We are a young inspection company. Our crews look for corrosion in buried and submerged 18 inch pipelines, where digging down to clamp a collar on the outside costs more than the test. We need a tethered guided wave inspection head: a tool that is pushed or pulled into a straight run of pipe, couples to the bore without gel, and sends torsional waves along the wall. It must tell which way along the pipe an echo lies, and roughly at which clock position.

The first two heads have to be with crews this season, so we can't wait for long-lead tooling. The pipe is open at both ends during a job, and lines may leave the tool at either end. We already own the pulser and an air panel. If air or power fails, the head must let go of the pipe by itself, or we lose it.

| Item | Target or limit |
|---|---|
| Volume | 6 a year |
| Pipe | 457.2 mm outside, bores 409.5 to 438.2 mm |
| Clearance while travelling | at least 15 mm on the smallest diameter |
| Weld beads to pass | 3 mm high |
| Pits and scale | 0.5 mm may change a sensor's contact force by 20% at most |
| Instrument | 24 channels on two cables of 12; 300 V peak to peak, 15 to 80 kHz |
| Air | 2 bar above the surrounding pressure |
| Recovery pull | 500 N |
| Push gear | M10 threads |
| Mass | 50 kg at most, lifted by two people at its ends |
| Water | immersion to 10 m |
| Loss of air | releases without power |
| Repair on site | a failed group of sensors changed in 30 minutes with hand tools |
| Build cost | EUR 35,000 at most |

---

**What the pipe and the pulser settle**

The bore's radius runs from 204.75 to 219.1 mm. With 15 mm of clearance on the smallest diameter, nothing solid may stand outside a radius of 197 mm while the head travels. I put the sensor faces at 190 mm closed. Loaded, they sink 4.2 mm, so they need up to 219.1 - 185.8 = 33 mm of travel. I give them 38 mm.

A torsional wave runs at about 3,250 m/s. To send it one way I fire rows of shear plates one after another, 25 mm apart, with 7.7 microseconds between them. Six arrays of eight rows would make a full ring, but need 48 channels. Six arrays of four rows fit the 24 channels, yet the backward wave then has its first null at 3,250 / (2 x 4 x 0.025) = 16 kHz, inside the band. Three arrays of eight rows put it at 8 kHz. They also halve the number of array panels, boards and looms, which the cost aim favours. So three of six petals carry arrays and three plain ones react against them. The price is that half a ring also excites flexural waves, which the separate channels must sort out.

**Spreading with 2 bar**

I aim for 150 N on each of an array's 32 elements: 4.8 kN. Two guards take up to 1.19 kN and the return springs 0.18 kN, so a petal needs about 6.2 kN.

An air cylinder for that force at 2 bar would need a 199 mm bore. Linkages driven by screws stand at about 32 degrees in the smallest bore, and each end's screw would have to push 6 x 3.1 / tan 32 = 30 kN, with a sealed motor behind it. A bladder pressing straight on all six petals needs neither. Its belly is 340 mm long. I count 100 mm of width on each petal, including the bulge beside the 84 mm web: 6.8 kN, less about 500 N to stretch the rubber, leaves 6.3 kN.

The rubber only seals. A woven aramid jacket bears the pressure and goes taut at the end of the stroke. Closed, its slack lies in a fold at each end and six pleats between the petals. The cuffs are banded onto two aluminium supports, each keyed to the spine by six M8 screws. At 6.4 kN of thrust, bearing in the 1.5 mm tube is 6,400 / (6 x 8 x 1.5) = 89 MPa.

Each petal is built on a folded aluminium hat section that slides on two 10 mm shoulder pins. The acetal guide blocks are slotted along the pipe, so a petal that closes one end first doesn't wedge. Six links at each end join the petals to a sliding collar, so all six move alike. Twelve extension springs of 1.25 N/mm pull neighbouring petals together, with about 80 N on each petal closed and 180 N fully open. They close the head when the air is vented.

The plain petals stand on four crowned steel feet each, with 1,530 N a foot. Feet and loaded faces differ by about 2 mm in radius, so the head settles about 1 mm off centre, and rubber bushes in the links' outer joints take up the rest.

**Faces that follow a rough wall**

Elements bolted rigidly to a panel would lose contact beside every flake of scale. I float each row of four by itself, in a hard rubber module hinged at its middle. Under each half an aluminium rocker shares one spring between two elements. At 63 N/mm, 0.5 mm of pit changes an element's load by 0.5 x 63 / 2 = 16 N. From its preload, the spring reaches 300 N at 4.2 mm, which is 150 N an element. The stop comes at 5.5 mm. An alumina face protects each shear plate.

While travelling, the faces must not drag. At both ends of each array a studded acetal guard stands 5 mm above them on a spring preloaded to 490 N. The head weighs about 390 N, so one guard alone carries it without sinking. When the head spreads, the guards sink flush.

**Six a year, and no long-lead tools**

The volume and the cost aim rule out moulded housings and pressed panels. Panels, carriers, links and end frames are laser cut, and folded where needed. All six panels share one blank and differ only in their holes. They are 316, 2 mm thick. The round pieces on the spine are turned: 316 where they are welded to it, 6061 where they are bolted on, acetal where they slide. The rings that tie the rods are turned from 6061 too. Guide blocks, array frames and the connector box's body are milled from acetal. The rows are the exception: 144 modules a year justify a press mould, and their pockets and lead ways are drawn from above and below. The bladder needs a mould too. The jacket, shear plates, wear faces, connectors and air fittings are bought.

**Water, wires and air**

The cage floods, so it needs no pressure hull. Elements and array boards are potted. The other two boards stay dry, one in the service flange and one in the connector box. Each row has a pigtail and plug, and each array one loom. The looms pass through the hollow spine to the flange. One head cable goes on to the box, which splits the 24 channels between two sockets. Air enters at the tail; gauge, dump and relief lines leave at the flange end. Pull goes through the eye rod, never through a cable.

**Building and mending it**

Collars and ends are welded to the spine, which is then drilled. Bladder, supports and sliding collars follow, then carriers, links and springs, the end plates with their rods and tie rings, and last the six panels. To change a row, the crew undoes four dome nuts, lifts the panel off and unplugs the loom. Two screws and one plug then free the row.

**Against the brief**

- Volume: met, with two rubber moulds as the only moulding tools. Two heads this season: not shown. Delivery times for the moulds, jacket, shear plates and wet-mate connectors are needed before release.
- Bores: met; they use 16 to 34 of the 38 mm.
- Clearance: met. The guards turn in a 391 mm circle, which leaves 18 mm. A keeper strap that hung outside it would drag and miss the 15 mm, so all six are short and tucked in between the petals.
- Weld beads: met, with 2 mm left under the faces.
- Pits and scale: met at full pressure, with 16 of 150 N, or 11%. At lower pressure the share is larger, and below 80 N an element, or about 1.3 bar, it passes 20%. Tests must stay above that, or the rows need softer springs.
- Instrument: channels met, with 3 x 8 = 24; voltage met, with 150 V peak on connectors rated for at least 300 V; the band missed. Near 65 kHz the rows lie half a wavelength apart and the backward wave adds up too, so tests must skip that band. Can the company do without 57 to 73 kHz, the stretch between the nulls on either side? If not, the rows must stand at most 17.7 mm apart, which puts the lower null at 7/8 x 3,250 / (2 x 0.0177) = 80 kHz. Slimmer springs than the 17 mm ones then have to be worked out. Coupling without gel, direction and clock position are to be tested.
- Air: to be tested; the 6.3 kN at 2 bar counts on 100 mm of contact width on each petal.
- Recovery pull: met. The M8 thread at the eye sees 500 / 36.6 = 14 MPa, and even annealed 420 steel yields only at about 345 MPa.
- Push gear: met, with three M10 rods at each end.
- Mass: met at an estimated 40 kg. Lifting it by its rods is to be tested. At the flange end, 100 N on the tip of a rod that only stood on its shoulder would ask for 100 x 293 / 29 = 1.0 kN of friction sideways. So the service flange holds its rods' feet in close bores, 4 mm deep. One rod's tip must not carry an end alone, which is 195 N. So an aluminium ring ties the three rods together at each end, 50 mm short of their tips. A rod then takes 65 N, or 130 N if the lift also twists the head. That is 130 x 289 / 29 = 1.3 kN at its foot, and 1,300 / (10 x 4) = 32 MPa in the bore. The rod itself bends most at the tail plate, with 130 x 307 / 98 = 407 MPa. That is too much for annealed 420, so the rods must be ordered hardened, which the model's material entry doesn't say yet.
- Immersion: to be tested. The weakest seal is the one under the box lid. It keeps water from a board at 300 V peak to peak, which is too much to trust to foam. So a ring of solid rubber, 2 mm square, lies in a groove inside the lid's screws. The lid seats on the box and squeezes the ring by 0.4 mm, which takes about 2 N per mm: 800 N on its 400 mm, or 100 N a screw. Where the screws stand furthest apart, at 58 mm, a 25 mm strip of the lid bows by 5 x 2 x 58^4 / (384 x 193,000 x 17) = 0.09 mm, so at least 0.3 mm of squeeze is left.
- Release: to be tested. The springs' 80 N stands against an estimated 50 N of weight and friction. The company's air panel must also vent the hose by itself when air or power fails; whether its valves do is to be asked.
- Repair time: to be tested.
- Build cost: not costed; parts, moulds and assembly hours must be priced against the EUR 35,000 before release. Half a ring of arrays, shared panel blanks and bought fittings serve it.

No sensor measures the stroke, so the operator judges contact by pressure and signal. The hardened rods resist rust less well than 316 and want rinsing.

**Still open**

The model that follows doesn't show these changes yet:

- Coupling rods: their material entry must ask for hardened 420; holds up release.
- Row spacing: holds up release only if the company needs the missing frequencies.

design.py (build123d, millimetres) builds the pieces and their assembly, and ends with product, the parts list, where each made piece names the folder of its shop programs. Its other words: bodies: what moves as one, the first standing still; joins: how the copies of a body hold; joints: a tree, each at 0 in the pose drawn; stops: copies that meet at the end of a range; loops: pins that close a linkage; springs: their two ends; cables: drawn only; order: each copy with the way it comes from, and how far; show: about six seconds of the product at work; stands: false if it is held, hung or bolted down; mounted: what a wall, door or bench holds; yearly: how many are made in a year; spec: the ratings, loads, sizes and flows of such a product; drives: what moves each axis; tools: tool points with their payload. Part 1 of 4:

FILE: design.py
"""Tethered guided wave inspection head for 18 inch pipe: a bladder spreads six linked petals, three of which press transducer arrays on the bore."""

import math

from build123d import *


# ---- Head: x along the pipe, angles from the top toward -y
AXIS_Z = 240
SIDES = 6
SECTOR = 360 / SIDES
ARRAY_SIDES = (2, 3, 4)
COVER_SIDES = (0, 1, 5)
STROKE = 38  # the bores of 409.5 to 438.2 take 16 to 34 of it
SHEET, BEND_R = 2, 2
LEAD_IN = 0.5
CLEARANCE = {3: 3.4, 4: 4.5, 5: 5.5, 6: 6.6, 8: 8.4}
PITCH = {3: 0.5, 4: 0.7, 5: 0.8, 6: 1, 8: 1.25, 10: 1.5, 12: 1.75}
G14, G14_PITCH = 13.16, 1.337  # ISO 228 G1/4
G12, G12_PITCH = 20.96, 1.814  # ISO 228 G1/2

# ---- Panels
CAGE_L, APOTHEM, PANEL_W = 800, 165, 150
FLAT_W, SKIRT_L, SKIRT_W, SKIRT_ANGLE, SKIRT_R = 144, 590, 20, 60, 5
LIP_H, LIP_R = 32, 3
HORN_H, HORN_ROOT_Y, HORN_YS = 46, 52, (57, 66)  # two horns on each lip stay over the end frame at full stroke
RELIEF_W, RELIEF_Y = 3, 67
WINDOW_X, WINDOW_L, WINDOW_W, WINDOW_R, BAR_W = 335, 70, 114, 8, 7
TAB_X, TAB_W, TAB_L = -10, 6, 14
NOTCH_L, NOTCH_Y, NOTCH_R = 64, 66, 2
STUD_X, STUD_Y = 290, 61
FOOT_D, FOOT_H, FOOT_CROWN_R, FOOT_BORE, FOOT_FLOOR = 13, 14, 100, 9, 4
FOOT_SLOPE = 16.7  # as the middle one of the bores slopes over the feet
FOOT_KEY_D, FOOT_KEY_FLAT, FOOT_KEY_H, FOOT_KEY_PLAY = 10, 4, 1.5, 0.15  # a D in the panel turns each foot's slope outward

# ---- End frames
END_X = CAGE_L / 2 - SHEET - 2
END_APOTHEM, END_NOTCH_W, END_NOTCH_R = 161, 30, 160
END_WINDOW_IN, END_WINDOW_OUT, END_SPOKE = 84, 130, 12
END_SLOT_W, END_SLOT_R, END_SLOT_L = 26, 105, 40
END_HOLE_D, END_HOLE_R, END_HOLE_Y = 24, 119, 42

# ---- Spine
SPINE_D, SPINE_WALL = 70, 1.5  # EN ISO 1127 D4 T3: 69.65 to 70.35 outside, 66.25 inside at least
SPINE_FIT = SPINE_D + 0.9
PLUG_L, PLUG_SPIGOT, PLUG_SPIGOT_D, PLUG_BORE, PLUG_PCD, PLUG_THREAD = 12, 8, 66.1, 44, 57, 13
PLUG_X = END_X - SHEET
SPINE_L = 2 * (PLUG_X - PLUG_L)
WAY_X, WAY_D, GROMMET_D, GROMMET_BORE, GROMMET_LIP = 281, 16, 19, 12, 1.2
SEAT_BORE, SEAT_L, SEAT_SHOULDER_D, SEAT_SHOULDER_T, SEAT_NECK_D, SEAT_NECK_L = 70.4, 9, 96, 4, 74, 6  # the welded collars that the supports seal and stop on
DOWEL_D, DOWEL_L, DOWEL_R, DOWEL_ANGLE, DOWEL_HOLE_D = 4, 10, 44, 195, 4.2

# ---- Bladder and its supports
BLADDER_D, BLADDER_WALL, BELLY_L, CUFF_D, CUFF_X, CUFF_L, BLADDER_BLEND = 214, 2, 340, 144, 173, 41, 4
CUFF_STRETCH, JACKET_T, BEAD_H, BEAD_L, BEAD_XS, HEM_D = 0.2, 1.5, 2.5, 4, (181, 185), 4
SLITS, SLIT_W, SLIT_L = 6, 1, 36  # a cuff opens 3 at each slit to pass the bead, which is 153 across with the rubber on it
FOLD_R, FOLD_X, PLEAT_W, PLEAT_H, PLEAT_L, PLEAT_CREST_L = 90, 191, 8, 25, 366, 300  # the jacket's slack: 510 between the clamps, and 950 round
SUPPORT_X, SUPPORT_L, RIM_L, RIM_D, RIM_AF = 240, 64, 24, 156, 148
RECESS_D, RECESS_L = 138, 36
CORD, GROOVE_W, GROOVE_DEPTH = 3, 4, 2.4  # ISO 3601 housing for a 3 mm cord
FACE_CORD, FACE_GROOVE_W, FACE_GROOVE_DEPTH, FACE_RING, TOP_RING = 2, 2.5, 1.5, 28, 50  # face seals: cord, groove and the two rings' bores
PORT_R, PORT_ANGLES, PORT_D, PORT_THREAD = 54, (15, 345), 6, 11
LOCK_HOLE_D, LOCK_FREE_L = CLEARANCE[8], 24  # six M8 screws key each support into the spine against 6.4 kN of thrust
CLAMP_X, CLAMP_W, CLAMP_T, CLAMP_ANGLE = 200, 19, 0.76, 270

# ---- Carriers and guides
WEB_R = BLADDER_D / 2
CARRIER_L, CARRIER_W, CARRIER_T, CARRIER_BEND_R, CARRIER_BRIM_W, WEB_L = 600, 84, 3, 3, 116, 488
CARRIER_H = APOTHEM - SHEET - WEB_R
EAR_ROOT_Z, EAR_TIP_Z = 10, 22
PORTHOLE_D, PORTHOLE_Z, PORTHOLE_XS = 30, 28, (-200, -155, -110, -65, 65, 110, 155, 200)
SADDLE_T, SADDLE_W, SADDLE_WING, SADDLE_H, SADDLE_PLAY, SADDLE_THREAD = 12, 136, 12, 26, 0.5, 11
SADDLE_SCREW_Z, SADDLE_BODY_W = -(SADDLE_WING + SADDLE_H) / 2, CARRIER_W - 2 * CARRIER_T
POST_R, POST_Y, POST_D, POST_THREAD, POST_REACH, POST_GROOVE_D = 150, 8, 6, 10, 17, 4  # the springs' posts, two on each saddle, hold the coils 5 clear of the carriers' ears
GUIDE_X, GUIDE_L = SUPPORT_X - RIM_L / 2, 90
GUIDE_D, GUIDE_THREAD, GUIDE_TAPPED = 10, 13, 15  # ISO 7379 10 x 90, M8
GUIDE_FOOT_R = WEB_R + CARRIER_T + STROKE - GUIDE_L
GUIDE_SUNK = RIM_AF / 2 - GUIDE_FOOT_R
GUIDE_BORE, GUIDE_SLOT, GUIDE_LAND, GUIDE_RELIEF = GUIDE_D + 0.5, 2, 6, 2.5  # slotted and relieved along the pipe: one end can close a whole stroke ahead of the other, and nothing wedges
BLOCK_L, BLOCK_W, BLOCK_H, BLOCK_R, BLOCK_NOSE, BLOCK_SCREW_Y, BLOCK_THREAD = 22, 54, WEB_R - RIM_AF / 2, 4.5, 13, 20, 15
BUSH_SEAT_D, BUSH_D, BUSH_BORE = 18, 18.5, 8.1
ANCHOR_X, ANCHOR_L, ANCHOR_W, ANCHOR_H, ANCHOR_R, ANCHOR_THREAD = -7, 48, 35, 14, 149, 11
ANCHOR_SCREW_XS = (-25, 0)  # their heads lie between the rows' springs
ANCHOR_CORNER, STRAP_D, STRAP_HOLE_D, STRAP_Z = 2, 5, 5.5, -29
P_CLIP_W, P_CLIP_T = 10, 0.6

# ---- Links and collars
LINK_L, LINK_END_R, LINK_DEPTH, LINK_WEB_L = 95, 8, 13, 50
LUG_W, LUG_NOSE, LINK_PLAY = 24, 10, 0.5
LINK_W = LUG_W + 2 * (LINK_PLAY + SHEET)
PIN_D, PIN_PLAY, PIN_HEAD_D, PIN_HEAD_H, PIN_TAIL = 8, 0.05, 12, 2, 2.5
CLIP_D, CLIP_OD, CLIP_T, CLIP_GROOVE = 6, 12, 0.7, 0.9  # DIN 6799 size 6
KNEE_X, KNEE_R = 262, WEB_R - BLOCK_H / 2
COLLAR_L, COLLAR_CORE_D, COLLAR_PIN_R, COLLAR_ROOT_R, COLLAR_SLEEVE_D, COLLAR_SLEEVE_L = 30, 90, 57, 4.5, 82, 25
COLLAR_D = 2 * (COLLAR_PIN_R + LUG_NOSE + 1)
LINK_ANGLE, LINK_OPEN = (math.degrees(math.asin((KNEE_R + out - COLLAR_PIN_R) / LINK_L)) for out in (0, STROKE))
COLLAR_X, COLLAR_OPEN = (KNEE_X + LINK_L * math.cos(math.radians(angle)) for angle in (LINK_ANGLE, LINK_OPEN))
SPRING_D, SPRING_WIRE, SPRING_COILS, SPRING_FREE = 16, 2, 41, 109  # 1.25 N/mm: 80 N on each petal closed and 180 N open, against 50 N of weight and friction

# ---- Arrays
FACE_R, CROWN_R, STUD_H = 190, 212, 5
ROW_PITCH, ROWS, GUARD_ROWS, ELEMENT_ANGLES = 25, 8, 4, (-12, -4, 4, 12)
STUD_D, STUD_TOP_D, RAMP_TOP_W, RAMP_H = 19, 17, 6, 1.5
FIELD_L, FIELD_W, FIELD_R, FIELD_PLAY, MODULE_GAP = ROWS * ROW_PITCH, 107, 3, 0.3, 0.4
FRAME_L, FRAME_W, FRAME_H, FRAME_R, BEVEL_W, BEVEL_H = 420, 134, 12, 6, 12, 4  # the bevels clear the narrowest bore with the rows on their stops
FRAME_SCREW_XS, FRAME_SCREW_Y, FRAME_SCREW_D, FRAME_THREAD = (-190, -120, -45, 45, 120, 190), 62.5, 3, 7
ROW_XS = [(row - (ROWS - 1) / 2) * ROW_PITCH for row in range(ROWS)]
BURST_VOLTS, PLATE_OHMS = 150, 7500  # peak, and a plate's 0.7 nF at 30 kHz

# ---- Elements and their wiring in a row
PLATE_L, PLATE_W, PLATE_T, PLATE_MARK, BACKING_T, NEST_DEPTH = 13, 3, 1, 0.8, 6, 1
WEAR_L, WEAR_W, WEAR_T, WEAR_CORNER, WEAR_EDGE, WEAR_PROUD = 14, 4, 1, 0.5, 0.15, 0.5
WEAR_CROWN_R = 100  # half the narrowest bore's radius: the face bears over the middle of its plate, with 310 MPa at 150 N
STACK_H = WEAR_T + PLATE_T + BACKING_T
TROUGH_X, TROUGH_L, TROUGH_W, TROUGH_DEPTH = -5.5, 90, 4, 2.5
RISER_W, RISER_TOP_W, RISER_COVER = 3, 2, 2.2
HINGE_W, HINGE_T = 6, 4
LEAD_D, PIGTAIL_D, PIGTAIL_Y = 1, 2, -7

# ---- The rows' suspension: two rockers under each row, each on a coil spring between two elements
GIVE, RATED_GIVE = 5.5, 4.2  # to the stop, at 190 N an element, and at the rated 150 N
ROCKER_Y, ROCKER_L, ROCKER_W, ROCKER_TIP_W, ROCKER_T, ROCKER_CORNER = 27.5, 42, 18, 7, 3, 2
PEG_D, PEG_Y, PEG_L, PEG_PLAY, DIMPLE_D, DIMPLE_DEPTH = 3, 15, 2.5, 0.1, 4, 1.5
ROW_SPRING_D, ROW_WIRE, ROW_COILS, ROW_FREE, ROW_FITTED, ROW_SPRING_BORE = 17, 2.8, 3, 23.1, 22.5, 18  # 63 N/mm
ROW_SCREW_D, ROW_SCREW_L, ROW_THREAD_D, ROW_THREAD_L = 4, 25, 3, 4
CROWN_AXIS, MODULE_Z = FACE_R - CROWN_R, APOTHEM + GIVE + ROCKER_T

# ---- The tray under an array panel, with the springs' seats, the board and its sockets
TRAY_L, TRAY_W, TRAY_R, TRAY_NOTCH_D = 218, 76, 10, 11
TRAY_H, TRAY_FLOOR = ROW_SCREW_L - GIVE - SHEET, ROW_SCREW_L - ROW_FITTED
TRAY_SCREW_X, TRAY_SCREW_Y, TRAY_THREAD = 50, 34.5, 9
LEAD_SLOT, LEAD_SLOT_Y, LEAD_WINDOW = (187, 12, 4.5), -9, (194, 30, 5)  # length, width, corner; the rows' plugs pass through both
ARRAY_BOARD, ARRAY_BOARD_T, BOARD_Y = (210, 17.4, 3), 1.2, 8
BOARD_POCKET, BOARD_LEDGE, SOLDER_POCKET, SOLDER_ROOF, RESIN_DEPTH = (213, 18, 3), 5.5, (213, 14, 3), 3, 11  # depths from the tray's top
BOARD_Z = APOTHEM - SHEET - BOARD_LEDGE - ARRAY_BOARD_T
ROW_SOCKET_D, ROW_SOCKET_L, ROW_SOCKET_THREAD, ROW_SOCKET_PITCH, ROW_PLUG_D, ROW_PLUG_L = 7, 12, 5, 0.5, 9, 20
ROW_SOCKET_XS = [x + ROW_PITCH / 2 for x in ROW_XS]
ARRAY_SOCKET_X, ARRAY_SOCKET_D, ARRAY_SOCKET_L, ARRAY_SOCKET_THREAD = -96, 16, 17.5, 6
LOOM_PLUG_D, LOOM_PLUG_H, LOOM_PLUG_OUTLET, LOOM_PLUG_REACH, LOOM_PLUG_TURN = 21, 17, 12, 26, -40
LOOM_Y, LOOM_LOOP_X, LOOM_LOOP_R = 30, -164, 19
RIB_L, RIB_T, RIB_H, RIB_R = FIELD_L, 8, CARRIER_H - CARRIER_T - TRAY_H, 2  # one under each line of springs
RIB_NOTCH_W, RIB_NOTCH_DEPTH, RIB_PORTHOLE_D, RIB_PORTHOLE_Z, RIB_THREAD, RIB_SINK_D = 9, 10, 18, 13, 11, 9

# ---- Guards: hard studded skids that carry the head over welds, and sink on their springs when it spreads
GUARD_X, GUARD_L, GUARD_RISE, GUARD_STUD_H, GUARD_DOME_R, GUARD_TRAVEL = 152, 94, 5, 3.5, 12, 10
GUARD_Z = APOTHEM + GUARD_TRAVEL
GUARD_HOLLOW, GUARD_HOLLOW_Y, GUARD_HOLLOW_DEPTH = (56, 24, 7), 38, 7.5
GUARD_SPRING_D, GUARD_WIRE, GUARD_COILS, GUARD_FREE, GUARD_FITTED = 30, 4, 11, 114, 72  # 11.6 N/mm: 490 N at rest, so that one guard alone carries the head, and 545 N flush with the faces
GUARD_SCREW_X, GUARD_SCREW_Y, GUARD_SCREW_D, GUARD_SCREW_HOLE_D, GUARD_THREAD_D, GUARD_THREAD_L, GUARD_TAPPED = 36, 32, 6, 7.5, 5, 9.5, 11  # four shoulder screws take that preload to the panel
WELL_BORE, WELL_D, WELL_FLANGE_D, WELL_FLANGE_T, WELL_FLOOR, WELL_DRAIN_D, WELL_PLAY, GUARD_POCKET = 31.5, 36, 42, 2, 3, 14, 0.4, 10
WELL_DEPTH = GUARD_FITTED - GUARD_POCKET - GUARD_TRAVEL

# ---- Service flange and tail
HUB_D, HUB_T, HUB_BORE, HUB_NOSE, HUB_RECESS_D, HUB_WEB_ZS, HUB_WAY_D, TAIL_T = 160, 12, 38, 8, 68, (1, 5), 6.5, 15
TAIL_RECESS_D, TAIL_RECESS_W, TAIL_RECESS_DEPTH = 96, 20, 8
BOLT_SEAL = (5.7, 9, 1)  # bonded seal M5: bore, outside, thickness
SPIGOT_D, SPIGOT_L, SPIGOT_PLAY = 80, 10, 0.05  # 80 H8/f7
RING_D, RING_T, RING_GAP, NECK_D, NECK_PCD, NECK_THREAD = 165, 8, 21, 112, 98, 10
BOLT_PCD, BOLTS, BOLT_TURN, RING_HOLE_D = 138, 12, 10, 7
FLANGE_X, TAIL_X = END_X + HUB_T, END_X + TAIL_T
PLATE_X = FLANGE_X + RING_T + RING_GAP
CAP_X = PLATE_X + RING_T
CAP_D, CAP_L, BOSS_D, BOSS_L = 86, 35, 22, 6
STEM_R, STEM_ANGLES, STEM_D, STEM_END_X, STEM_THREAD = 24, (350, 110), 16, 532, 10
CAP_STEM_HOLE_D = STEM_D + 0.25
CAP_PCD, CAP_TURN, CAP_THREAD = 74, 20, 6
GLAND_ANGLE, GLAND_D, GLAND_THREAD, HEAD_CABLE_D, HEAD_CABLE_WAY = 230, 16, 12, 10, 14
LOOM_D, TUBE_D, SEAL_HOLE_R, SEAL_ANGLES = 6, 6, 12.5, (350, 110, 188, 230, 272)
SEAL_D, SEAL_T, SEAL_FITTED, SEAL_PLAY = 37, 6, 5.3, 0.4  # the cables slide freely until the follower is drawn up
FOLLOWER_D, FOLLOWER_T, FOLLOWER_SCREW_R, FOLLOWER_ANGLES, FOLLOWER_SEAL = 37.5, 5, 13.5, (50, 149, 311), (4.5, 7, 1)  # with a bonded seal M4 under each head
JUNCTION_D, JUNCTION_PCD, JUNCTION_WAY_D, JUNCTION_WAY_R, HEADER_R, HEADER_ANGLES = 66, 55, 11, 20.5, 16.5, (170, 50, 290)
SPACER_AF, SPACER_L, SPACER_THREAD, BOARD_T, BOARD_HOLE_D = 5.5, 10, 6, 1.6, 3.2
RODS, ROD_D, ROD_L, ROD_THREAD, ROD_CHAMFER, ROD_NUT_Z = 3, 10, 322, 70, 1, 310
ROD_SEAT_D, ROD_SPIGOT_D, ROD_SPIGOT, ROD_RUN_OUT, TOMMY_D, TOMMY_Z = 10.1, 6, 18, 1.5, 4, 244
ROD_FOOT = 4  # the rods' feet stand this deep in the service flange, which holds them sideways
TIE_RING_D, TIE_RING_BORE, TIE_RING_T, TIE_RING_Z, TIE_RING_HOLE_D = 160, 118, 6, 266, 10.5
EYE_ROD_D, EYE_ROD_L, EYE_ROD_THREAD, EYE_ROD_CHAMFER = 8, 322, 50, 1
SHANK_D, SHANK_IN, SHANK_TAPPED, SHANK_HOLE_D = 12, 12, 15, 12.5
EYE_X, STOP_NUT_X, EYE_D, EYE_WIRE, EYE_BASE_D, EYE_BASE_L = 746, 714, 48, 8, 20, 13
SLEEVE_X, SLEEVE_L, SLEEVE_D, SLEEVE_BORE = 500, 140, 14, 11.7
SHANK_L = SLEEVE_X + SLEEVE_L - CAP_X + SHANK_IN
HOSE_D, HOSE_X = 20, 595

# ---- Connector box
REST_Z = AXIS_Z + BOLT_PCD / 2 * math.cos(math.radians(BOLT_TURN + 360 / RODS)) - ROD_D / 2
BOX_AT, BOX_TURN = (699, -291, REST_Z), 25
BOX_L, BOX_W, BOX_H, BOX_R = 180, 72, 62, 4
BOX_POCKET, BOX_REBATE = (152, 44, 52, 7), (172, 66, 6, 7)  # length, width, depth, corner
LID_SCREW_XS, LID_SCREW_Y, LID_THREAD, LID_PLAY = (-78, -26, 26, 78), 29, 10, 0.5
GASKET_T, GASKET_W, GASKET_GROOVE_W, GASKET_GROOVE_DEPTH, GASKET_LAND = 2, 2, 3, 1.6, 1.3  # the groove runs between the pocket and the lid's screws
BOX_BOARD, BOX_BOARD_HOLES, STANDOFF_D, STANDOFF_L, STANDOFF_THREAD = (132, 42, 3), (122, 32), 5, 10, 6
TOP_L, TOP_H, TOP_EDGE, SOCKET_X = 89, 23, 2, 45.5
TOP_SCREW_X, TOP_SCREW_Y, TOP_THREAD, TAIL_HOLE_D = 14, 14, 11, 22
CUP_D, CUP_H, CUP_SUNK, CUP_BORE, CUP_FLOOR, CUP_EDGE = 62, 13, 8, 50, 4, 1.5
SOCKET_THREAD, SOCKET_NOSE, SOCKET_FLANGE_D, PLUG_D, PLUG_H, BOOT_H = 20, 16, 36, 21, 46, 54
CUP_SEAT_D, CUP_HOLE_D = CUP_D + 0.2, SOCKET_THREAD + 0.5
INLET_Z, INLET_THREAD, INLET_D, INLET_L = 34, 24, 48, 28
LANYARD_X, LANYARD_Y, LANYARD_D, LUG_T, LUG_REACH = -37, -27, 5, 0.8, 15
BOX_CABLE_D, BOOT_BORE, BAND_BORE, BAND_L = 14, 13.5, 42.5, 17

# ISO 4762 head diameter, head height and key; ISO 4032 flats and height; ISO 7089 bore, outside and thickness
CAP_HEAD = {3: (5.5, 3, 2.5), 4: (7, 4, 3), 5: (8.5, 5, 4), 6: (10, 6, 5), 8: (13, 8, 6)}
SHOULDER_HEAD = {4: (7, 3, 2.5), 6: (10, 4.5, 3), 10: (16, 7, 5)}  # ISO 7379 and its smaller kin, by the shoulder
NUT = {6: (10, 5.2), 8: (13, 6.8), 10: (16, 8.4), 12: (18, 10.8)}
CAP_WASHER = (13, 24, 2.5)
UP, DOWN = (Align.CENTER, Align.CENTER, Align.MIN), (Align.CENTER, Align.CENTER, Align.MAX)


def polar(radius, angle):
    return radius * math.cos(math.radians(angle)), radius * math.sin(math.radians(angle))


def circle_of(pcd, count, start=0):
    return [polar(pcd / 2, start + k * 360 / count) for k in range(count)]


def chamfered(corners):
    """A line of corners (r, z) or (r, z, chamfer), with each chamfer cut."""
    line = []
    for k, (r, z, *edge) in enumerate(corners):
        if not edge:
            line.append((r, z))
            continue
        for other in (corners[k - 1], corners[(k + 1) % len(corners)]):
            step = edge[0] / math.dist((r, z), other[:2])
            line.append((r + (other[0] - r) * step, z + (other[1] - z) * step))
    return line


def half_section(corners):
    """The sketch that a turned piece is revolved from."""
    with BuildSketch(Plane.XZ) as section:
        with BuildLine():
            Polyline(*chamfered(corners), close=True)
        make_face()
    return section.sketch


def folded(plane, line, thickness=SHEET, radius=BEND_R, gap=0):
    """The section of a folded sheet that lies to the right of line, gap away from it."""
    corners = [Vector(p) for p in line]
    ways = [(b - a).normalized() for a, b in zip(corners, corners[1:])]
    rights = [Vector(way.Y, -way.X) for way in (ways[0], *ways, ways[-1])]
    points, back = ([p + (a + b) * (depth / (1 + a.dot(b))) for p, a, b in zip(corners, rights, rights[1:])] for depth in (gap, gap + thickness))
    outside = [a.cross(b).Z < 0 for a, b in zip(ways, ways[1:])]
    with BuildSketch(plane) as section:
        with BuildLine():
            FilletPolyline(*points, radius=[radius + thickness * out for out in outside])
            FilletPolyline(*back, radius=[radius + thickness * (not out) for out in outside])
            Line(points[0], back[0])
            Line(points[-1], back[-1])
        make_face()
    return section.sketch


# ---- Places of holes that two pieces share
STUDS = [(x * STUD_X, y * STUD_Y) for x in (1, -1) for y in (1, -1)]
FRAME_SCREWS = [(x, y * FRAME_SCREW_Y) for x in FRAME_SCREW_XS for y in (1, -1)]
BLOCK_SCREWS = [(0, y * BLOCK_SCREW_Y) for y in (1, -1)]
RIB_SCREWS = [(x, 0) for x in (ROW_XS[0], ROW_XS[-1])]
ANCHOR_SCREWS = [(x - ANCHOR_X, 0) for x in ANCHOR_SCREW_XS]
ANCHOR_HOLES = [(x, ANCHOR_R - WEB_R) for x in ANCHOR_SCREW_XS]
SPINE_BOLTS = circle_of(PLUG_PCD, SIDES)
FLANGE_BOLTS = circle_of(BOLT_PCD, BOLTS, BOLT_TURN)
ROD_HOLES = FLANGE_BOLTS[:: BOLTS // RODS]
RING_HOLES = [spot for spot in FLANGE_BOLTS if spot not in ROD_HOLES]
NECK_BOLTS = circle_of(NECK_PCD, BOLTS, BOLT_TURN + 15)
STEMS = [polar(STEM_R, angle) for angle in STEM_ANGLES]
GLAND = polar(STEM_R, GLAND_ANGLE)
PORTS = [polar(PORT_R, angle) for angle in PORT_ANGLES]
WAY_ANGLES = [SECTOR * (k + 0.5) for k in range(SIDES)]
SEAL_HOLES = [polar(SEAL_HOLE_R, angle) for angle in SEAL_ANGLES]
FOLLOWER_SCREWS = [polar(FOLLOWER_SCREW_R, angle) for angle in FOLLOWER_ANGLES]
CAP_BOLTS = circle_of(CAP_PCD, SIDES, CAP_TURN)
SPACERS = circle_of(JUNCTION_PCD, 3, SECTOR / 2)
JUNCTION_WAYS = [polar(JUNCTION_WAY_R, angle) for angle in STEM_ANGLES]
DOWEL = polar(DOWEL_R, DOWEL_ANGLE)
POSTS = [(side * POST_Y, POST_R - APOTHEM + SHEET) for side in (1, -1)]
GUARD_SPOTS = [(end * GUARD_X, 0) for end in (1, -1)]
GUARD_SCREWS = [(x * GUARD_SCREW_X, y * GUARD_SCREW_Y) for x in (1, -1) for y in (1, -1)]
ROCKER_SPOTS = [(0, y * ROCKER_Y) for y in (1, -1)]
PEGS = [(0, y * PEG_Y) for y in (1, -1)]
ROW_SPRING_SPOTS = [(x, y) for x in ROW_XS for _, y in ROCKER_SPOTS]
TRAY_SCREWS = [(x * TRAY_SCREW_X, y * TRAY_SCREW_Y) for x in (1, -1) for y in (1, -1)]
FOOT_SEATS = [Pos(x, y) * Rot(0, 0, 180 * (y < 0)) for x, y in STUDS]
LID_SCREWS = [(x, y * LID_SCREW_Y) for x in LID_SCREW_XS for y in (1, -1)]
STANDOFFS = [(x * BOX_BOARD_HOLES[0] / 2, y * BOX_BOARD_HOLES[1] / 2) for x in (1, -1) for y in (1, -1)]
TOP_SCREWS = [(x * TOP_SCREW_X, y * TOP_SCREW_Y) for x in (1, -1) for y in (1, -1)]
SOCKETS = [(x * SOCKET_X, 0) for x in (-1, 1)]


def radial(angle, radius, z=0):
    """A place on a turned piece whose z axis points outward."""
    return Rot(0, 0, angle) * Pos(radius, 0, z) * Rot(0, 90, 0)


def element(angle, base=MODULE_Z):
    """The middle of a transducer's face, on a piece whose underside lies at base."""
    return Pos(0, 0, CROWN_AXIS - base) * Rot(-angle, 0, 0) * Pos(0, 0, CROWN_R)


# ---- Petals
def window_sketch():
    with BuildSketch() as windows:
        with GridLocations(2 * WINDOW_X, 0, 2, 1):
            RectangleRounded(WINDOW_L, WINDOW_W, WINDOW_R)
            Rectangle(WINDOW_L, BAR_W, mode=Mode.SUBTRACT)
            with Locations((TAB_X, -TAB_L / 2 + BAR_W / 2 - 2)):
                SlotOverall(TAB_L, TAB_W, rotation=90, mode=Mode.SUBTRACT)
    return windows.sketch


def panel_cuts_sketch():
    with BuildSketch() as cuts:
        with GridLocations(SKIRT_L + RELIEF_W, 2 * (RELIEF_Y + SKIRT_W), 2, 2):
            SlotOverall(2 * SKIRT_W, RELIEF_W, rotation=90)
        with Locations((0, -NOTCH_Y - SKIRT_W)):
            RectangleRounded(NOTCH_L, 2 * SKIRT_W, NOTCH_R)
    return cuts.sketch


def lip_sketch(plane=Plane.XY):
    """An end lip, seen along the pipe; y is the height over the panel's face."""
    half = [(PANEL_W / 2, 0), (PANEL_W / 2, LIP_R - LIP_H), (HORN_YS[1], -HORN_H), (HORN_YS[0], -HORN_H), (HORN_ROOT_Y, -LIP_H)]
    with BuildSketch(plane) as lip:
        Polygon(*[(-x, y) for x, y in half], *reversed(half), align=None)
        fillet(lip.vertices().filter_by_position(Axis.Y, -HORN_H - 1, -1), LIP_R)
    return lip.sketch


def panel_blank():
    skirt = polar(SKIRT_W, -SKIRT_ANGLE)
    with BuildPart() as panel:
        extrude(folded(Plane.XZ, [(-CAGE_L / 2, -HORN_H), (-CAGE_L / 2, 0), (CAGE_L / 2, 0), (CAGE_L / 2, -HORN_H)]), PANEL_W / 2, both=True)
        extrude(lip_sketch(Plane.YZ), CAGE_L, both=True, mode=Mode.INTERSECT)
        Box(SKIRT_L, PANEL_W, 2 * SHEET, mode=Mode.SUBTRACT)
        extrude(folded(Plane.YZ, [(-FLAT_W / 2 - skirt[0], skirt[1]), (-FLAT_W / 2, 0), (FLAT_W / 2, 0), (FLAT_W / 2 + skirt[0], skirt[1])]), SKIRT_L / 2, both=True)
        corners = [e for e in panel.edges() if abs(e.length - SHEET) < 0.01 and e.center().Z < skirt[1] and abs(e.center().X) < SKIRT_L / 2 + 1]
        fillet(corners, SKIRT_R)
        extrude(panel_cuts_sketch(), LIP_H, both=True, mode=Mode.SUBTRACT)
        extrude(window_sketch(), SHEET, both=True, mode=Mode.SUBTRACT)
    return panel.part


def foot_key_sketch(play=0):
    with BuildSketch() as key:
        Circle(FOOT_KEY_D / 2 + play)
        with Locations((0, FOOT_KEY_FLAT + play)):
            Rectangle(FOOT_D, FOOT_D, align=(Align.CENTER, Align.MIN), mode=Mode.SUBTRACT)
    return key.sketch


def cover_holes_sketch():
    with BuildSketch() as holes:
        with Locations(*FOOT_SEATS):
            add(foot_key_sketch(FOOT_KEY_PLAY))
    return holes.sketch


def make_cover_panel():
    with BuildPart() as panel:
        add(panel_blank())
        extrude(cover_holes_sketch(), -SHEET, mode=Mode.SUBTRACT)
    return panel.part


def array_holes_sketch():
    with BuildSketch() as holes:
        RectangleRounded(*LEAD_WINDOW)
        for spots, d in ((STUDS, CLEARANCE[5]), (FRAME_SCREWS, CLEARANCE[FRAME_SCREW_D]), (TRAY_SCREWS, CLEARANCE[3]), (ROW_SPRING_SPOTS, ROW_SPRING_BORE)):
            with Locations(*spots):
                Circle(d / 2)
        with Locations(*GUARD_SPOTS):
            Circle((WELL_D + WELL_PLAY) / 2)
            with Locations(*GUARD_SCREWS):
                Circle(GUARD_SCREW_HOLE_D / 2)
    return holes.sketch


def make_array_panel():
    with BuildPart() as panel:
        add(panel_blank())
        extrude(array_holes_sketch(), -SHEET, mode=Mode.SUBTRACT)
    return panel.part


FOOT_BLANK_H = FOOT_H + 2
FOOT_CROWN_AT = (-polar(FOOT_CROWN_R, FOOT_SLOPE)[1], FOOT_H - polar(FOOT_CROWN_R, FOOT_SLOPE)[0])


def make_cover_foot():
    """The steel post under the screw of a cover panel. Its crown lies to the bore and meets it along the pipe, on both sides of the sunk screw, with 270 MPa at 2 bar."""
    with BuildPart() as foot:
        Cylinder(FOOT_D / 2, FOOT_BLANK_H, align=UP)
        with BuildSketch(Plane.YZ):
            with Locations(FOOT_CROWN_AT):
                Circle(FOOT_CROWN_R)
        extrude(amount=FOOT_D, both=True, mode=Mode.INTERSECT)
        extrude(foot_key_sketch(), -FOOT_KEY_H)
        with Locations((0, 0, FOOT_BLANK_H)):
            CounterBoreHole(CLEARANCE[5] / 2, FOOT_BORE / 2, FOOT_BLANK_H - FOOT_FLOOR)
    return foot.part


def web_holes_sketch():
    with BuildSketch() as holes:
        with GridLocations(2 * GUIDE_X + GUIDE_SLOT, 0, 2, 1):
            SlotCenterToCenter(GUIDE_SLOT, GUIDE_BORE + 1)
        with GridLocations(2 * GUIDE_X, 0, 2, 1):
            with Locations(*BLOCK_SCREWS):
                Circle(CLEARANCE[5] / 2)
    return holes.sketch


def wall_cuts_sketch(plane=Plane.XY):
    """What is cut from a carrier's wall besides its ears and its saddles' notches; y is the height over the web."""
    with BuildSketch(plane) as cuts:
        with Locations(*[(x, PORTHOLE_Z) for x in PORTHOLE_XS]):
            Circle(PORTHOLE_D / 2)
        with Locations(*ANCHOR_HOLES):
            Circle(CLEARANCE[4] / 2)
        with Locations(*[(end * STUD_X, CARRIER_H + SADDLE_SCREW_Z) for end in (1, -1)]):
            Circle(CLEARANCE[5] / 2)
    return cuts.sketch


BRIM_L = 2 * (STUD_X - SADDLE_PLAY) - SADDLE_T


def wall_corners():
    """Half of the outline of a carrier's wall, from the web to the brim."""
    return [(WEB_L / 2, 0), (WEB_L / 2, EAR_ROOT_Z), (CARRIER_L / 2, EAR_TIP_Z), (CARRIER_L / 2, CARRIER_H - SADDLE_WING), (BRIM_L / 2, CARRIER_H - SADDLE_WING), (BRIM_L / 2, CARRIER_H)]


RIB_SEATS = [Pos(x, y) * Rot(180, 0, 0) for _, y in ROCKER_SPOTS for x, _ in RIB_SCREWS]


def make_carrier():
    brim, wall, under = CARRIER_BRIM_W / 2, CARRIER_W / 2, CARRIER_H - CARRIER_T
    with BuildPart() as carrier:
        extrude(folded(Plane.YZ, [(brim, under), (wall, under), (wall, 0), (-wall, 0), (-wall, under), (-brim, under)], CARRIER_T, CARRIER_BEND_R), CARRIER_L / 2, both=True)
        with BuildSketch(Plane.XZ):
            Polygon(*wall_corners(), *[(-x, z) for x, z in reversed(wall_corners())], align=None)
        extrude(amount=CARRIER_BRIM_W, both=True, mode=Mode.INTERSECT)
        extrude(wall_cuts_sketch(Plane.XZ), wall, both=True, mode=Mode.SUBTRACT)
        extrude(web_holes_sketch(), CARRIER_T, mode=Mode.SUBTRACT)
        with Locations(*RIB_SEATS):
            CounterSinkHole(CLEARANCE[4] / 2, RIB_SINK_D / 2, 2 * CARRIER_T, 90)
    return carrier.part


def saddle_sketch():
    with BuildSketch() as saddle:
        Rectangle(SADDLE_W, SADDLE_WING, align=(Align.CENTER, Align.MAX))
        Rectangle(SADDLE_BODY_W, SADDLE_H, align=(Align.CENTER, Align.MAX))
        chamfer(saddle.vertices().group_by(Axis.Y)[0], 1)
    return saddle.sketch


SADDLE_STUDS = [Pos(x * STUD_Y, 0) * Rot(-90, 0, 0) for x in (1, -1)]
SADDLE_SIDES = [Pos(x * SADDLE_BODY_W / 2, SADDLE_SCREW_Z) * Rot(0, x * 90, 0) for x in (1, -1)]
SADDLE_POSTS = [Pos(*spot, SADDLE_T / 2) for spot in POSTS]


def make_saddle():
    with BuildPart() as saddle:
        extrude(saddle_sketch(), SADDLE_T / 2, both=True)
        with Locations(*SADDLE_STUDS):
            Hole(5 / 2, SADDLE_WING)
        with Locations(*SADDLE_SIDES):
            Hole(5 / 2, SADDLE_THREAD)
        with Locations(*SADDLE_POSTS):
            Hole(POST_D / 2)
    return saddle.part


def rib_sketch():
    """The heads of the rows' screws sink into its notches."""
    with BuildSketch() as rib:
        RectangleRounded(RIB_L, RIB_H, RIB_R, align=(Align.CENTER, Align.MIN))
        with Locations(*[(x, RIB_H) for x in ROW_XS]):
            RectangleRounded(RIB_NOTCH_W, 2 * RIB_NOTCH_DEPTH, RIB_R, mode=Mode.SUBTRACT)
        with Locations(*[(x, RIB_PORTHOLE_Z) for x in ROW_XS[1:-1]]):
            Circle(RIB_PORTHOLE_D / 2, mode=Mode.SUBTRACT)
    return rib.sketch


RIB_HOLES = [Pos(spot) * Rot(90, 0, 0) for spot in RIB_SCREWS]


def make_rib():
    with BuildPart() as rib:
        extrude(rib_sketch(), RIB_T / 2, both=True)
        with Locations(*RIB_HOLES):
            Hole(4 / 2, RIB_THREAD)
    return rib.part


def block_sketch():
    with BuildSketch() as plan:
        Rectangle(BLOCK_L, BLOCK_W)
        Rectangle(KNEE_X - GUIDE_X + BLOCK_NOSE, LUG_W, align=(Align.MIN, Align.CENTER))
        fillet(plan.vertices(), BLOCK_R)
    return plan.sketch


def guide_slot_sketch(relief=0, z=0):
    with BuildSketch(Plane.XY.offset(z)) as slot:
        with Locations((GUIDE_SLOT / 2, 0)):
            SlotCenterToCenter(GUIDE_SLOT + 2 * relief, GUIDE_BORE)
    return slot.sketch


def make_guide_block():
    with BuildPart() as block:
        extrude(block_sketch(), -BLOCK_H)
        extrude(guide_slot_sketch(), -BLOCK_H, mode=Mode.SUBTRACT)
        chamfer(block.faces().sort_by(Axis.Z)[-1].inner_wires()[0].edges(), LEAD_IN)
        extrude(guide_slot_sketch(GUIDE_RELIEF, -GUIDE_LAND), -BLOCK_H, mode=Mode.SUBTRACT)
        with Locations(*BLOCK_SCREWS):
            Hole(5 / 2, BLOCK_THREAD)
        with Locations(Plane.XZ * Pos(KNEE_X - GUIDE_X, -BLOCK_H / 2)):
            Hole(BUSH_SEAT_D / 2)
    return block.part


def make_strap_anchor():
    with BuildPart() as anchor:
        with BuildSketch():
            RectangleRounded(ANCHOR_L, ANCHOR_H, ANCHOR_CORNER)
        extrude(amount=-ANCHOR_W)
        with Locations(*ANCHOR_SCREWS):
            Hole(4 / 2, ANCHOR_THREAD)
        with Locations(Plane.YZ * Pos(0, STRAP_Z)):
            Hole(STRAP_HOLE_D / 2)
    return anchor.part


# ---- Linkage
def link_side_sketch(plane=Plane.XY):
    with BuildSketch(plane) as side:
        with Locations((LINK_L / 2, 0)):
            SlotCenterToCenter(LINK_L, 2 * LINK_END_R)
            Rectangle(LINK_WEB_L, LINK_DEPTH, align=(Align.CENTER, Align.MAX))
    return side.sketch


def make_link():
    half = LINK_W / 2
    with BuildPart() as link:
        extrude(folded(Plane.YZ.offset(LINK_L / 2), [(half, LINK_END_R), (half, -LINK_DEPTH), (-half, -LINK_DEPTH), (-half, LINK_END_R)]), LINK_L, both=True)
        extrude(link_side_sketch(Plane.XZ), half, both=True, mode=Mode.INTERSECT)
        with Locations(Plane.XZ * Pos(0, 0), Plane.XZ * Pos(LINK_L, 0)):
            Hole(PIN_D / 2)
    return link.part


PIN_R, PIN_GRIP = (PIN_D - PIN_PLAY) / 2, LINK_W + 0.5
PIN_PROFILE = [(0, -PIN_HEAD_H), (PIN_HEAD_D / 2, -PIN_HEAD_H, LEAD_IN), (PIN_HEAD_D / 2, 0), (PIN_R, 0), (PIN_R, PIN_GRIP + CLIP_GROOVE + PIN_TAIL, LEAD_IN), (0, PIN_GRIP + CLIP_GROOVE + PIN_TAIL)]
PIN_GROOVE = (CLIP_D, PIN_GRIP, PIN_GRIP + CLIP_GROOVE)


def groove(root_d, z0, z1, mouth_d):
    """The sketch of a turned groove."""
    return half_section([(root_d / 2, z0), (mouth_d / 2, z0), (mouth_d / 2, z1), (root_d / 2, z1)])


def make_link_pin():
    with BuildPart() as pin:
        revolve(half_section(PIN_PROFILE), Axis.Z)
        revolve(groove(*PIN_GROOVE, PIN_D), Axis.Z, mode=Mode.SUBTRACT)
    return pin.part


COLLAR_END = COLLAR_L / 2 + COLLAR_SLEEVE_L
COLLAR_PROFILE = [(SPINE_FIT / 2, -COLLAR_L / 2, 1), (COLLAR_D / 2, -COLLAR_L / 2), (COLLAR_D / 2, COLLAR_L / 2), (COLLAR_SLEEVE_D / 2, COLLAR_L / 2), (COLLAR_SLEEVE_D / 2, COLLAR_END, 1), (SPINE_FIT / 2, COLLAR_END, 1)]


def star_sketch():
    with BuildSketch() as star:
        Circle(COLLAR_CORE_D / 2)
        with PolarLocations(0, SIDES):
            Rectangle(COLLAR_PIN_R + LUG_NOSE, LUG_W, align=(Align.MIN, Align.CENTER))
        fillet(star.vertices(), COLLAR_ROOT_R)
    return star.sketch


def make_collar():
    with BuildPart() as collar:
        revolve(half_section(COLLAR_PROFILE), Axis.Z)
        extrude(star_sketch(), COLLAR_END, both=True, mode=Mode.INTERSECT)
        with PolarLocations(COLLAR_PIN_R, SIDES):
            Cylinder(PIN_D / 2, LUG_W, rotation=(90, 0, 0), mode=Mode.SUBTRACT)
    return collar.part


HOOK_REACH = (POST_GROOVE_D + SPRING_WIRE) / 2
SPRING_L = 2 * (POST_R * math.sin(math.radians(SECTOR / 2)) - POST_Y * math.cos(math.radians(SECTOR / 2)) + HOOK_REACH)


def coil(outside, wire, length):
    with BuildPart() as spring:
        with BuildSketch():
            Circle(outside / 2)
            Circle(outside / 2 - wire, mode=Mode.SUBTRACT)
        extrude(amount=length)
    return spring.part


def make_return_spring():
    return coil(SPRING_D, SPRING_WIRE, SPRING_L)


# ---- Spine and bladder
SPINE_WAYS = [radial(angle, SPINE_D / 2, end * WAY_X) for angle in WAY_ANGLES for end in (1, -1)]
SPINE_LOCKS = [radial(angle, SPINE_D / 2, end * GUIDE_X) for angle in WAY_ANGLES for end in (1, -1)]


def make_spine():
    with BuildPart() as spine:
        with BuildSketch():
            Circle(SPINE_D / 2)
            Circle(SPINE_D / 2 - SPINE_WALL, mode=Mode.SUBTRACT)
        extrude(amount=SPINE_L / 2, both=True)
        with Locations(*SPINE_WAYS):
            Hole(WAY_D / 2, 4 * SPINE_WALL)
        with Locations(*SPINE_LOCKS):
            Hole(LOCK_HOLE_D / 2, 4 * SPINE_WALL)
    return spine.part


SPINE_END_PROFILE = [(PLUG_BORE / 2, -PLUG_L - PLUG_SPIGOT, 1), (PLUG_SPIGOT_D / 2, -PLUG_L - PLUG_SPIGOT, LEAD_IN), (PLUG_SPIGOT_D / 2, -PLUG_L), (SPINE_D / 2, -PLUG_L), (SPINE_D / 2, 0, 1), (PLUG_BORE / 2, 0, LEAD_IN)]


def make_spine_end():
    with BuildPart() as end:
        revolve(half_section(SPINE_END_PROFILE), Axis.Z)
        with Locations(*SPINE_BOLTS):
            Hole(5 / 2, PLUG_THREAD)
    return end.part


SPIGOT_R, SPIGOT_ROOT_D = (SPIGOT_D - SPIGOT_PLAY) / 2, SPIGOT_D - 2 * GROOVE_DEPTH
SEAT_BACK = -SEAT_SHOULDER_T - SEAT_NECK_L
SEAT_PROFILE = [(SEAT_BORE / 2, SEAT_BACK), (SEAT_NECK_D / 2, SEAT_BACK), (SEAT_NECK_D / 2, -SEAT_SHOULDER_T), (SEAT_SHOULDER_D / 2, -SEAT_SHOULDER_T), (SEAT_SHOULDER_D / 2, 0), (SPIGOT_R, 0), (SPIGOT_R, SEAT_L, LEAD_IN), (SEAT_BORE / 2, SEAT_L, LEAD_IN)]
SEAT_GROOVE = (SPIGOT_ROOT_D, (SEAT_L - GROOVE_W) / 2, (SEAT_L + GROOVE_W) / 2)


def make_seal_collar():
    """Its O-ring is wider than the spine, and so touches none of the spine's holes on its way."""
    with BuildPart() as collar:
        revolve(half_section(SEAT_PROFILE), Axis.Z)
        revolve(groove(*SEAT_GROOVE, SPIGOT_D), Axis.Z, mode=Mode.SUBTRACT)
        with Locations(DOWEL):
            Hole(DOWEL_D / 2)
    return collar.part


BEAD_R, RECESS_Z = CUFF_D / 2 + BEAD_H, RECESS_L - SUPPORT_L
SEAT_END = RECESS_Z + SEAT_L + LEAD_IN
SUPPORT_PROFILE = [(RECESS_D / 2, -SUPPORT_L, LEAD_IN), (BEAD_R, -SUPPORT_L, 2), (BEAD_R, -RIM_L), (RIM_D / 2, -RIM_L), (RIM_D / 2, 0), (SPINE_FIT / 2, 0, 1), (SPINE_FIT / 2, SEAT_END, LEAD_IN), (SPIGOT_D / 2, SEAT_END),
                   (SPIGOT_D / 2, RECESS_Z, 1), (RECESS_D / 2, RECESS_Z)]
CUFF_SEAT = (CUFF_D, BEAD_L - SUPPORT_L, -RIM_L)
DOWEL_SEAT, DOWEL_DEPTH = Pos(*DOWEL, RECESS_Z) * Rot(180, 0, 0), DOWEL_L - SEAT_SHOULDER_T + 1
GUIDE_SEATS = [radial(k * SECTOR, RIM_AF / 2, -RIM_L / 2) for k in range(SIDES)]
LOCK_SEATS = [radial(angle, RIM_AF / 2, -RIM_L / 2) for angle in WAY_ANGLES]


def rim_sketch():
    with BuildSketch() as rim:
        RegularPolygon(RIM_AF / 2, 2 * SIDES, major_radius=False, rotation=SECTOR / 4)
    return rim.sketch


def make_bladder_support():
    with BuildPart() as support:
        revolve(half_section(SUPPORT_PROFILE), Axis.Z)
        revolve(groove(*CUFF_SEAT, RIM_D), Axis.Z, mode=Mode.SUBTRACT)
        with BuildSketch():
            Circle(RIM_D)
            add(rim_sketch(), mode=Mode.SUBTRACT)
        extrude(amount=-RIM_L, mode=Mode.SUBTRACT)
        with Locations(DOWEL_SEAT):
            Hole(DOWEL_HOLE_D / 2, DOWEL_DEPTH)
        with Locations(*PORTS):
            CounterBoreHole(PORT_D / 2, G14 / 2, PORT_THREAD)
        with Locations(*GUIDE_SEATS):
            CounterBoreHole(8 / 2, GUIDE_D / 2, GUIDE_SUNK, GUIDE_SUNK + GUIDE_TAPPED)
        with Locations(*LOCK_SEATS):
            CounterBoreHole(8 / 2, CLEARANCE[8] / 2, LOCK_FREE_L, (RIM_AF - SPINE_D) / 2 + 1)
    return support.part


CUFF_R, CUFF_END = CUFF_D / 2 + BLADDER_WALL + JACKET_T - CUFF_STRETCH, CUFF_X + CUFF_L
CUFF_LINE = [(CUFF_R, CUFF_END), (CUFF_R, BEAD_XS[1]), (CUFF_R + BEAD_H, BEAD_XS[0]), (CUFF_R + BEAD_H, CUFF_X)]
FOLD_ROOT_X = CUFF_X - (CUFF_X - BELLY_L / 2) * (FOLD_R - CUFF_R - BEAD_H) / (BLADDER_D / 2 - CUFF_R - BEAD_H)


def both_ends(half):
    return half + [(r, -z) for r, z in reversed(half)]


def make_bladder():
    with BuildPart() as bladder:
        revolve(folded(Plane.XZ, both_ends([*CUFF_LINE, (BLADDER_D / 2, BELLY_L / 2)]), BLADDER_WALL, BLADDER_BLEND, JACKET_T), Axis.Z)
    return bladder.part


def pleat_sketch(angle, root, inset):
    with BuildSketch(Plane.XZ.rotated((0, 0, angle))) as pleat:
        Polygon(*both_ends([(BLADDER_D / 2 + PLEAT_H - inset, PLEAT_CREST_L / 2 - inset), (root, PLEAT_L / 2 - 2 * inset)]), align=None)
    return pleat.sketch

def make_bladder_jacket():
    """It bears the pressure, as a tyre's casing does. Its cuffs are slit, so that they open over the supports' beads and shut again under the bands.
    Closed, its slack lies in a fold at each end and a pleat in each gap between the carriers."""
    with BuildPart() as jacket:
        revolve(folded(Plane.XZ, both_ends([*CUFF_LINE, (FOLD_R, FOLD_ROOT_X), (FOLD_R, FOLD_X), (BLADDER_D / 2, FOLD_X)]), JACKET_T, BLADDER_BLEND), Axis.Z)
        with Locations(*[(0, 0, end * (CUFF_END - HEM_D / 2)) for end in (1, -1)]):
            Torus(CUFF_R + (HEM_D - JACKET_T) / 2, HEM_D / 2)
        with Locations(*[(0, 0, end * CUFF_END) for end in (1, -1)]), PolarLocations(CUFF_R, SLITS, SECTOR / 4):
            Box(4 * HEM_D, SLIT_W, 2 * SLIT_L, mode=Mode.SUBTRACT)
        for angle in WAY_ANGLES:
            extrude(pleat_sketch(angle, (BLADDER_D - JACKET_T) / 2, 0), PLEAT_W / 2, both=True)
            extrude(pleat_sketch(angle, BLADDER_D / 2 - 2 * JACKET_T, JACKET_T), PLEAT_W / 2 - JACKET_T, both=True, mode=Mode.SUBTRACT)
    return jacket.part


# ---- End frames, flange and rods
def end_frame_sketch():
    with BuildSketch() as window:
        Polygon((2 * END_SPOKE, 0), *[(END_WINDOW_OUT, side * (END_WINDOW_OUT - 2 * END_SPOKE) * math.tan(math.radians(SECTOR / 2))) for side in (-1, 1)], align=None)
        Circle(END_WINDOW_IN, mode=Mode.SUBTRACT)
        fillet(window.vertices(), WINDOW_R)
    with BuildSketch() as frame:
        RegularPolygon(END_APOTHEM, SIDES, major_radius=False, rotation=SECTOR / 2)
        with PolarLocations(END_NOTCH_R + END_NOTCH_W, SIDES, SECTOR / 2):
            SlotOverall(2 * END_NOTCH_W, END_NOTCH_W, mode=Mode.SUBTRACT)
        with PolarLocations(0, SIDES // 2):
            add(window.sketch, mode=Mode.SUBTRACT)
        with PolarLocations(0, SIDES // 2, SECTOR):
            with Locations((END_SLOT_R, 0)):
                SlotOverall(END_SLOT_L, END_SLOT_W, mode=Mode.SUBTRACT)
            with Locations((END_HOLE_R, END_HOLE_Y), (END_HOLE_R, -END_HOLE_Y)):
                Circle(END_HOLE_D / 2, mode=Mode.SUBTRACT)
        Circle(PLUG_BORE / 2 + 0.15, mode=Mode.SUBTRACT)
        with Locations(*SPINE_BOLTS):
            Circle(CLEARANCE[5] / 2, mode=Mode.SUBTRACT)
        with Locations(*ROD_HOLES):
            Circle(CLEARANCE[ROD_SPIGOT_D] / 2, mode=Mode.SUBTRACT)
    return frame.sketch


def make_end_frame():
    with BuildPart() as frame:
        extrude(end_frame_sketch(), SHEET)
    return frame.part


NOSE_R = (PLUG_BORE - SPIGOT_PLAY) / 2
HUB_BACK = [(NOSE_R, -HUB_NOSE, LEAD_IN), (NOSE_R, 0), (HUB_D / 2, 0, LEAD_IN)]
HUB_PROFILE = [(0, HUB_WEB_ZS[0]), (HUB_BORE / 2, HUB_WEB_ZS[0]), (HUB_BORE / 2, -HUB_NOSE, 1), *HUB_BACK, (HUB_D / 2, HUB_T, LEAD_IN), (SPIGOT_R, HUB_T), (SPIGOT_R, HUB_T + SPIGOT_L, LEAD_IN), (HUB_RECESS_D / 2, HUB_T + SPIGOT_L, LEAD_IN),
               (HUB_RECESS_D / 2, HUB_T), (HUB_BORE / 2, HUB_T, 1), (HUB_BORE / 2, HUB_WEB_ZS[1]), (0, HUB_WEB_ZS[1])]
HUB_GROOVE = (SPIGOT_ROOT_D, HUB_T + (SPIGOT_L - GROOVE_W) / 2, HUB_T + (SPIGOT_L + GROOVE_W) / 2)


def make_hub():
    with BuildPart() as hub:
        revolve(half_section(HUB_PROFILE), Axis.Z)
        revolve(groove(*HUB_GROOVE, SPIGOT_D), Axis.Z, mode=Mode.SUBTRACT)
        with Locations(*SPINE_BOLTS):
            Hole(CLEARANCE[5] / 2)
        with Locations(*FLANGE_BOLTS):
            Hole(6 / 2)
        with Locations(*SEAL_HOLES):
            Hole(HUB_WAY_D / 2)
        with Locations(*FOLLOWER_SCREWS):
            Hole(CLEARANCE[4] / 2)
        with Locations(Plane.XY.offset(HUB_T)), Locations(*SPACERS):
            Hole(3 / 2, SPACER_THREAD + 1)
    return hub.part


def make_junction_board():
    with BuildPart() as board:
        Cylinder(JUNCTION_D / 2, BOARD_T, align=UP)
        for spots, d in ((SPACERS, BOARD_HOLE_D), (JUNCTION_WAYS, JUNCTION_WAY_D)):
            with Locations(*spots):
                Hole(d / 2)
    return board.part


TAIL_PROFILE = [(0, -HUB_NOSE), *HUB_BACK, (HUB_D / 2, TAIL_T, LEAD_IN), (0, TAIL_T)]


def make_tail_plate():
    with BuildPart() as tail:
        revolve(half_section(TAIL_PROFILE), Axis.Z)
        revolve(groove(TAIL_RECESS_D - TAIL_RECESS_W, TAIL_T - TAIL_RECESS_DEPTH, TAIL_T, TAIL_RECESS_D + TAIL_RECESS_W), Axis.Z, mode=Mode.SUBTRACT)
        Hole(G12 / 2)
        with Locations(*SPINE_BOLTS):
            Hole(CLEARANCE[5] / 2)
        with Locations(*ROD_HOLES):
            Hole(ROD_SEAT_D / 2)
    return tail.part


FLANGE_L = RING_T + RING_GAP
FLANGE_PROFILE = [(SPIGOT_D / 2, 0, 1), (RING_D / 2, 0, 1), (RING_D / 2, RING_T, 1), (NECK_D / 2, RING_T), (NECK_D / 2, FLANGE_L, LEAD_IN), (SPIGOT_D / 2, FLANGE_L, 1)]


def make_service_flange():
    with BuildPart() as flange:
        revolve(half_section(FLANGE_PROFILE), Axis.Z)
        with Locations(*FLANGE_BOLTS):
            Hole(CLEARANCE[6] / 2)
        with Locations(Plane.XY.offset(RING_T)), Locations(*ROD_HOLES):
            Hole(ROD_SEAT_D / 2, ROD_FOOT)
        with Locations(Plane.XY.offset(FLANGE_L)), Locations(*NECK_BOLTS):
            Hole(5 / 2, NECK_THREAD)
    return flange.part


GLAND_PLATE_PROFILE = [(0, -SPIGOT_L - BOSS_L), (BOSS_D / 2, -SPIGOT_L - BOSS_L, 1), (BOSS_D / 2, -SPIGOT_L), (SPIGOT_R, -SPIGOT_L, LEAD_IN), (SPIGOT_R, 0), (RING_D / 2, 0, 1), (RING_D / 2, RING_T, 1), (0, RING_T)]
GLAND_PLATE_GROOVE = (SPIGOT_ROOT_D, -(SPIGOT_L + GROOVE_W) / 2, -(SPIGOT_L - GROOVE_W) / 2)


def make_gland_plate():
    with BuildPart() as plate:
        revolve(half_section(GLAND_PLATE_PROFILE), Axis.Z)
        revolve(groove(*GLAND_PLATE_GROOVE, SPIGOT_D), Axis.Z, mode=Mode.SUBTRACT)
        for spots, d in ((RING_HOLES, RING_HOLE_D), (ROD_HOLES, ROD_SEAT_D), (NECK_BOLTS, CLEARANCE[5]), (STEMS, G14), ([GLAND], HEAD_CABLE_WAY)):
            with Locations(*spots):
                Hole(d / 2)
        with Locations((0, 0, RING_T)):
            Hole(SHANK_D / 2, SHANK_TAPPED)
            with Locations(*CAP_BOLTS):
                Hole(4 / 2, CAP_THREAD)
    return plate.part


CAP_PROFILE = [(0, 0), (CAP_D / 2, 0, LEAD_IN), (CAP_D / 2, CAP_L, 2), (0, CAP_L)]


def face_groove_sketch(ring, place):
    """The groove for an O-ring of that bore in a flat face."""
    with BuildSketch(Plane(place)) as seat:
        Circle((ring + FACE_CORD + FACE_GROOVE_W) / 2)
        Circle((ring + FACE_CORD - FACE_GROOVE_W) / 2, mode=Mode.SUBTRACT)
    return seat.sketch


def make_splice_cap():
    with BuildPart() as cap:
        revolve(half_section(CAP_PROFILE), Axis.Z)
        for spots, d in ((STEMS, CAP_STEM_HOLE_D), ([(0, 0)], SHANK_HOLE_D), (CAP_BOLTS, CLEARANCE[4])):
            with Locations(*spots):
                Hole(d / 2)
        with Locations((*GLAND, CAP_L)):
            CounterBoreHole(HEAD_CABLE_WAY / 2, GLAND_D / 2, GLAND_THREAD)
        extrude(face_groove_sketch(FACE_RING, Pos(GLAND)), FACE_GROOVE_DEPTH, mode=Mode.SUBTRACT)
    return cap.part


def cable_seal_sketch():
    with BuildSketch() as seal:
        Circle(SEAL_D / 2)
        for spots, d in ((SEAL_HOLES, LOOM_D), (FOLLOWER_SCREWS, 4)):
            with Locations(*spots):
                Circle((d + SEAL_PLAY) / 2, mode=Mode.SUBTRACT)
    return seal.sketch


def make_cable_seal():
    with BuildPart() as seal:
        extrude(cable_seal_sketch(), SEAL_T)
    return seal.part


def follower_sketch():
    with BuildSketch() as disc:
        Circle(FOLLOWER_D / 2)
    return disc.sketch


FOLLOWER_WAYS = [Pos(spot) * Rot(180, 0, 0) for spot in SEAL_HOLES]


def make_seal_follower():
    """Three screws draw it toward the hub's web, and the rubber between them swells onto the bore, the looms and the tubes."""
    with BuildPart() as follower:
        extrude(follower_sketch(), FOLLOWER_T)
        with Locations(*FOLLOWER_WAYS):
            CounterSinkHole(HUB_WAY_D / 2, HUB_WAY_D / 2 + LEAD_IN, counter_sink_angle=90)
        with Locations(*FOLLOWER_SCREWS):
            Hole(4 / 2)
    return follower.part


ROD_PROFILE = [(0, -ROD_SPIGOT), (ROD_SPIGOT_D / 2, -ROD_SPIGOT, 0.7), (ROD_SPIGOT_D / 2, 0), (ROD_D / 2, 0), (ROD_D / 2, ROD_L, ROD_CHAMFER), (0, ROD_L)]
TOMMY_HOLE = radial(0, ROD_D / 2, TOMMY_Z)


def make_coupling_rod():
    with BuildPart() as rod:
        revolve(half_section(ROD_PROFILE), Axis.Z)
        with Locations(TOMMY_HOLE):
            Hole(TOMMY_D / 2)
    return rod.part


def make_tie_ring():
    """It shares a lift between the three rods of an end."""
    with BuildPart() as ring:
        revolve(half_section([(TIE_RING_BORE / 2, 0, 1), (TIE_RING_D / 2, 0, 1), (TIE_RING_D / 2, TIE_RING_T, 1), (TIE_RING_BORE / 2, TIE_RING_T, 1)]), Axis.Z)
        with Locations(*ROD_HOLES):
            Hole(TIE_RING_HOLE_D / 2)
    return ring.part


EYE_ROD_PROFILE = [(0, 0), (SHANK_D / 2, 0, EYE_ROD_CHAMFER), (SHANK_D / 2, SHANK_L), (EYE_ROD_D / 2, SHANK_L + SHANK_D - EYE_ROD_D), (EYE_ROD_D / 2, EYE_ROD_L, EYE_ROD_CHAMFER), (0, EYE_ROD_L)]
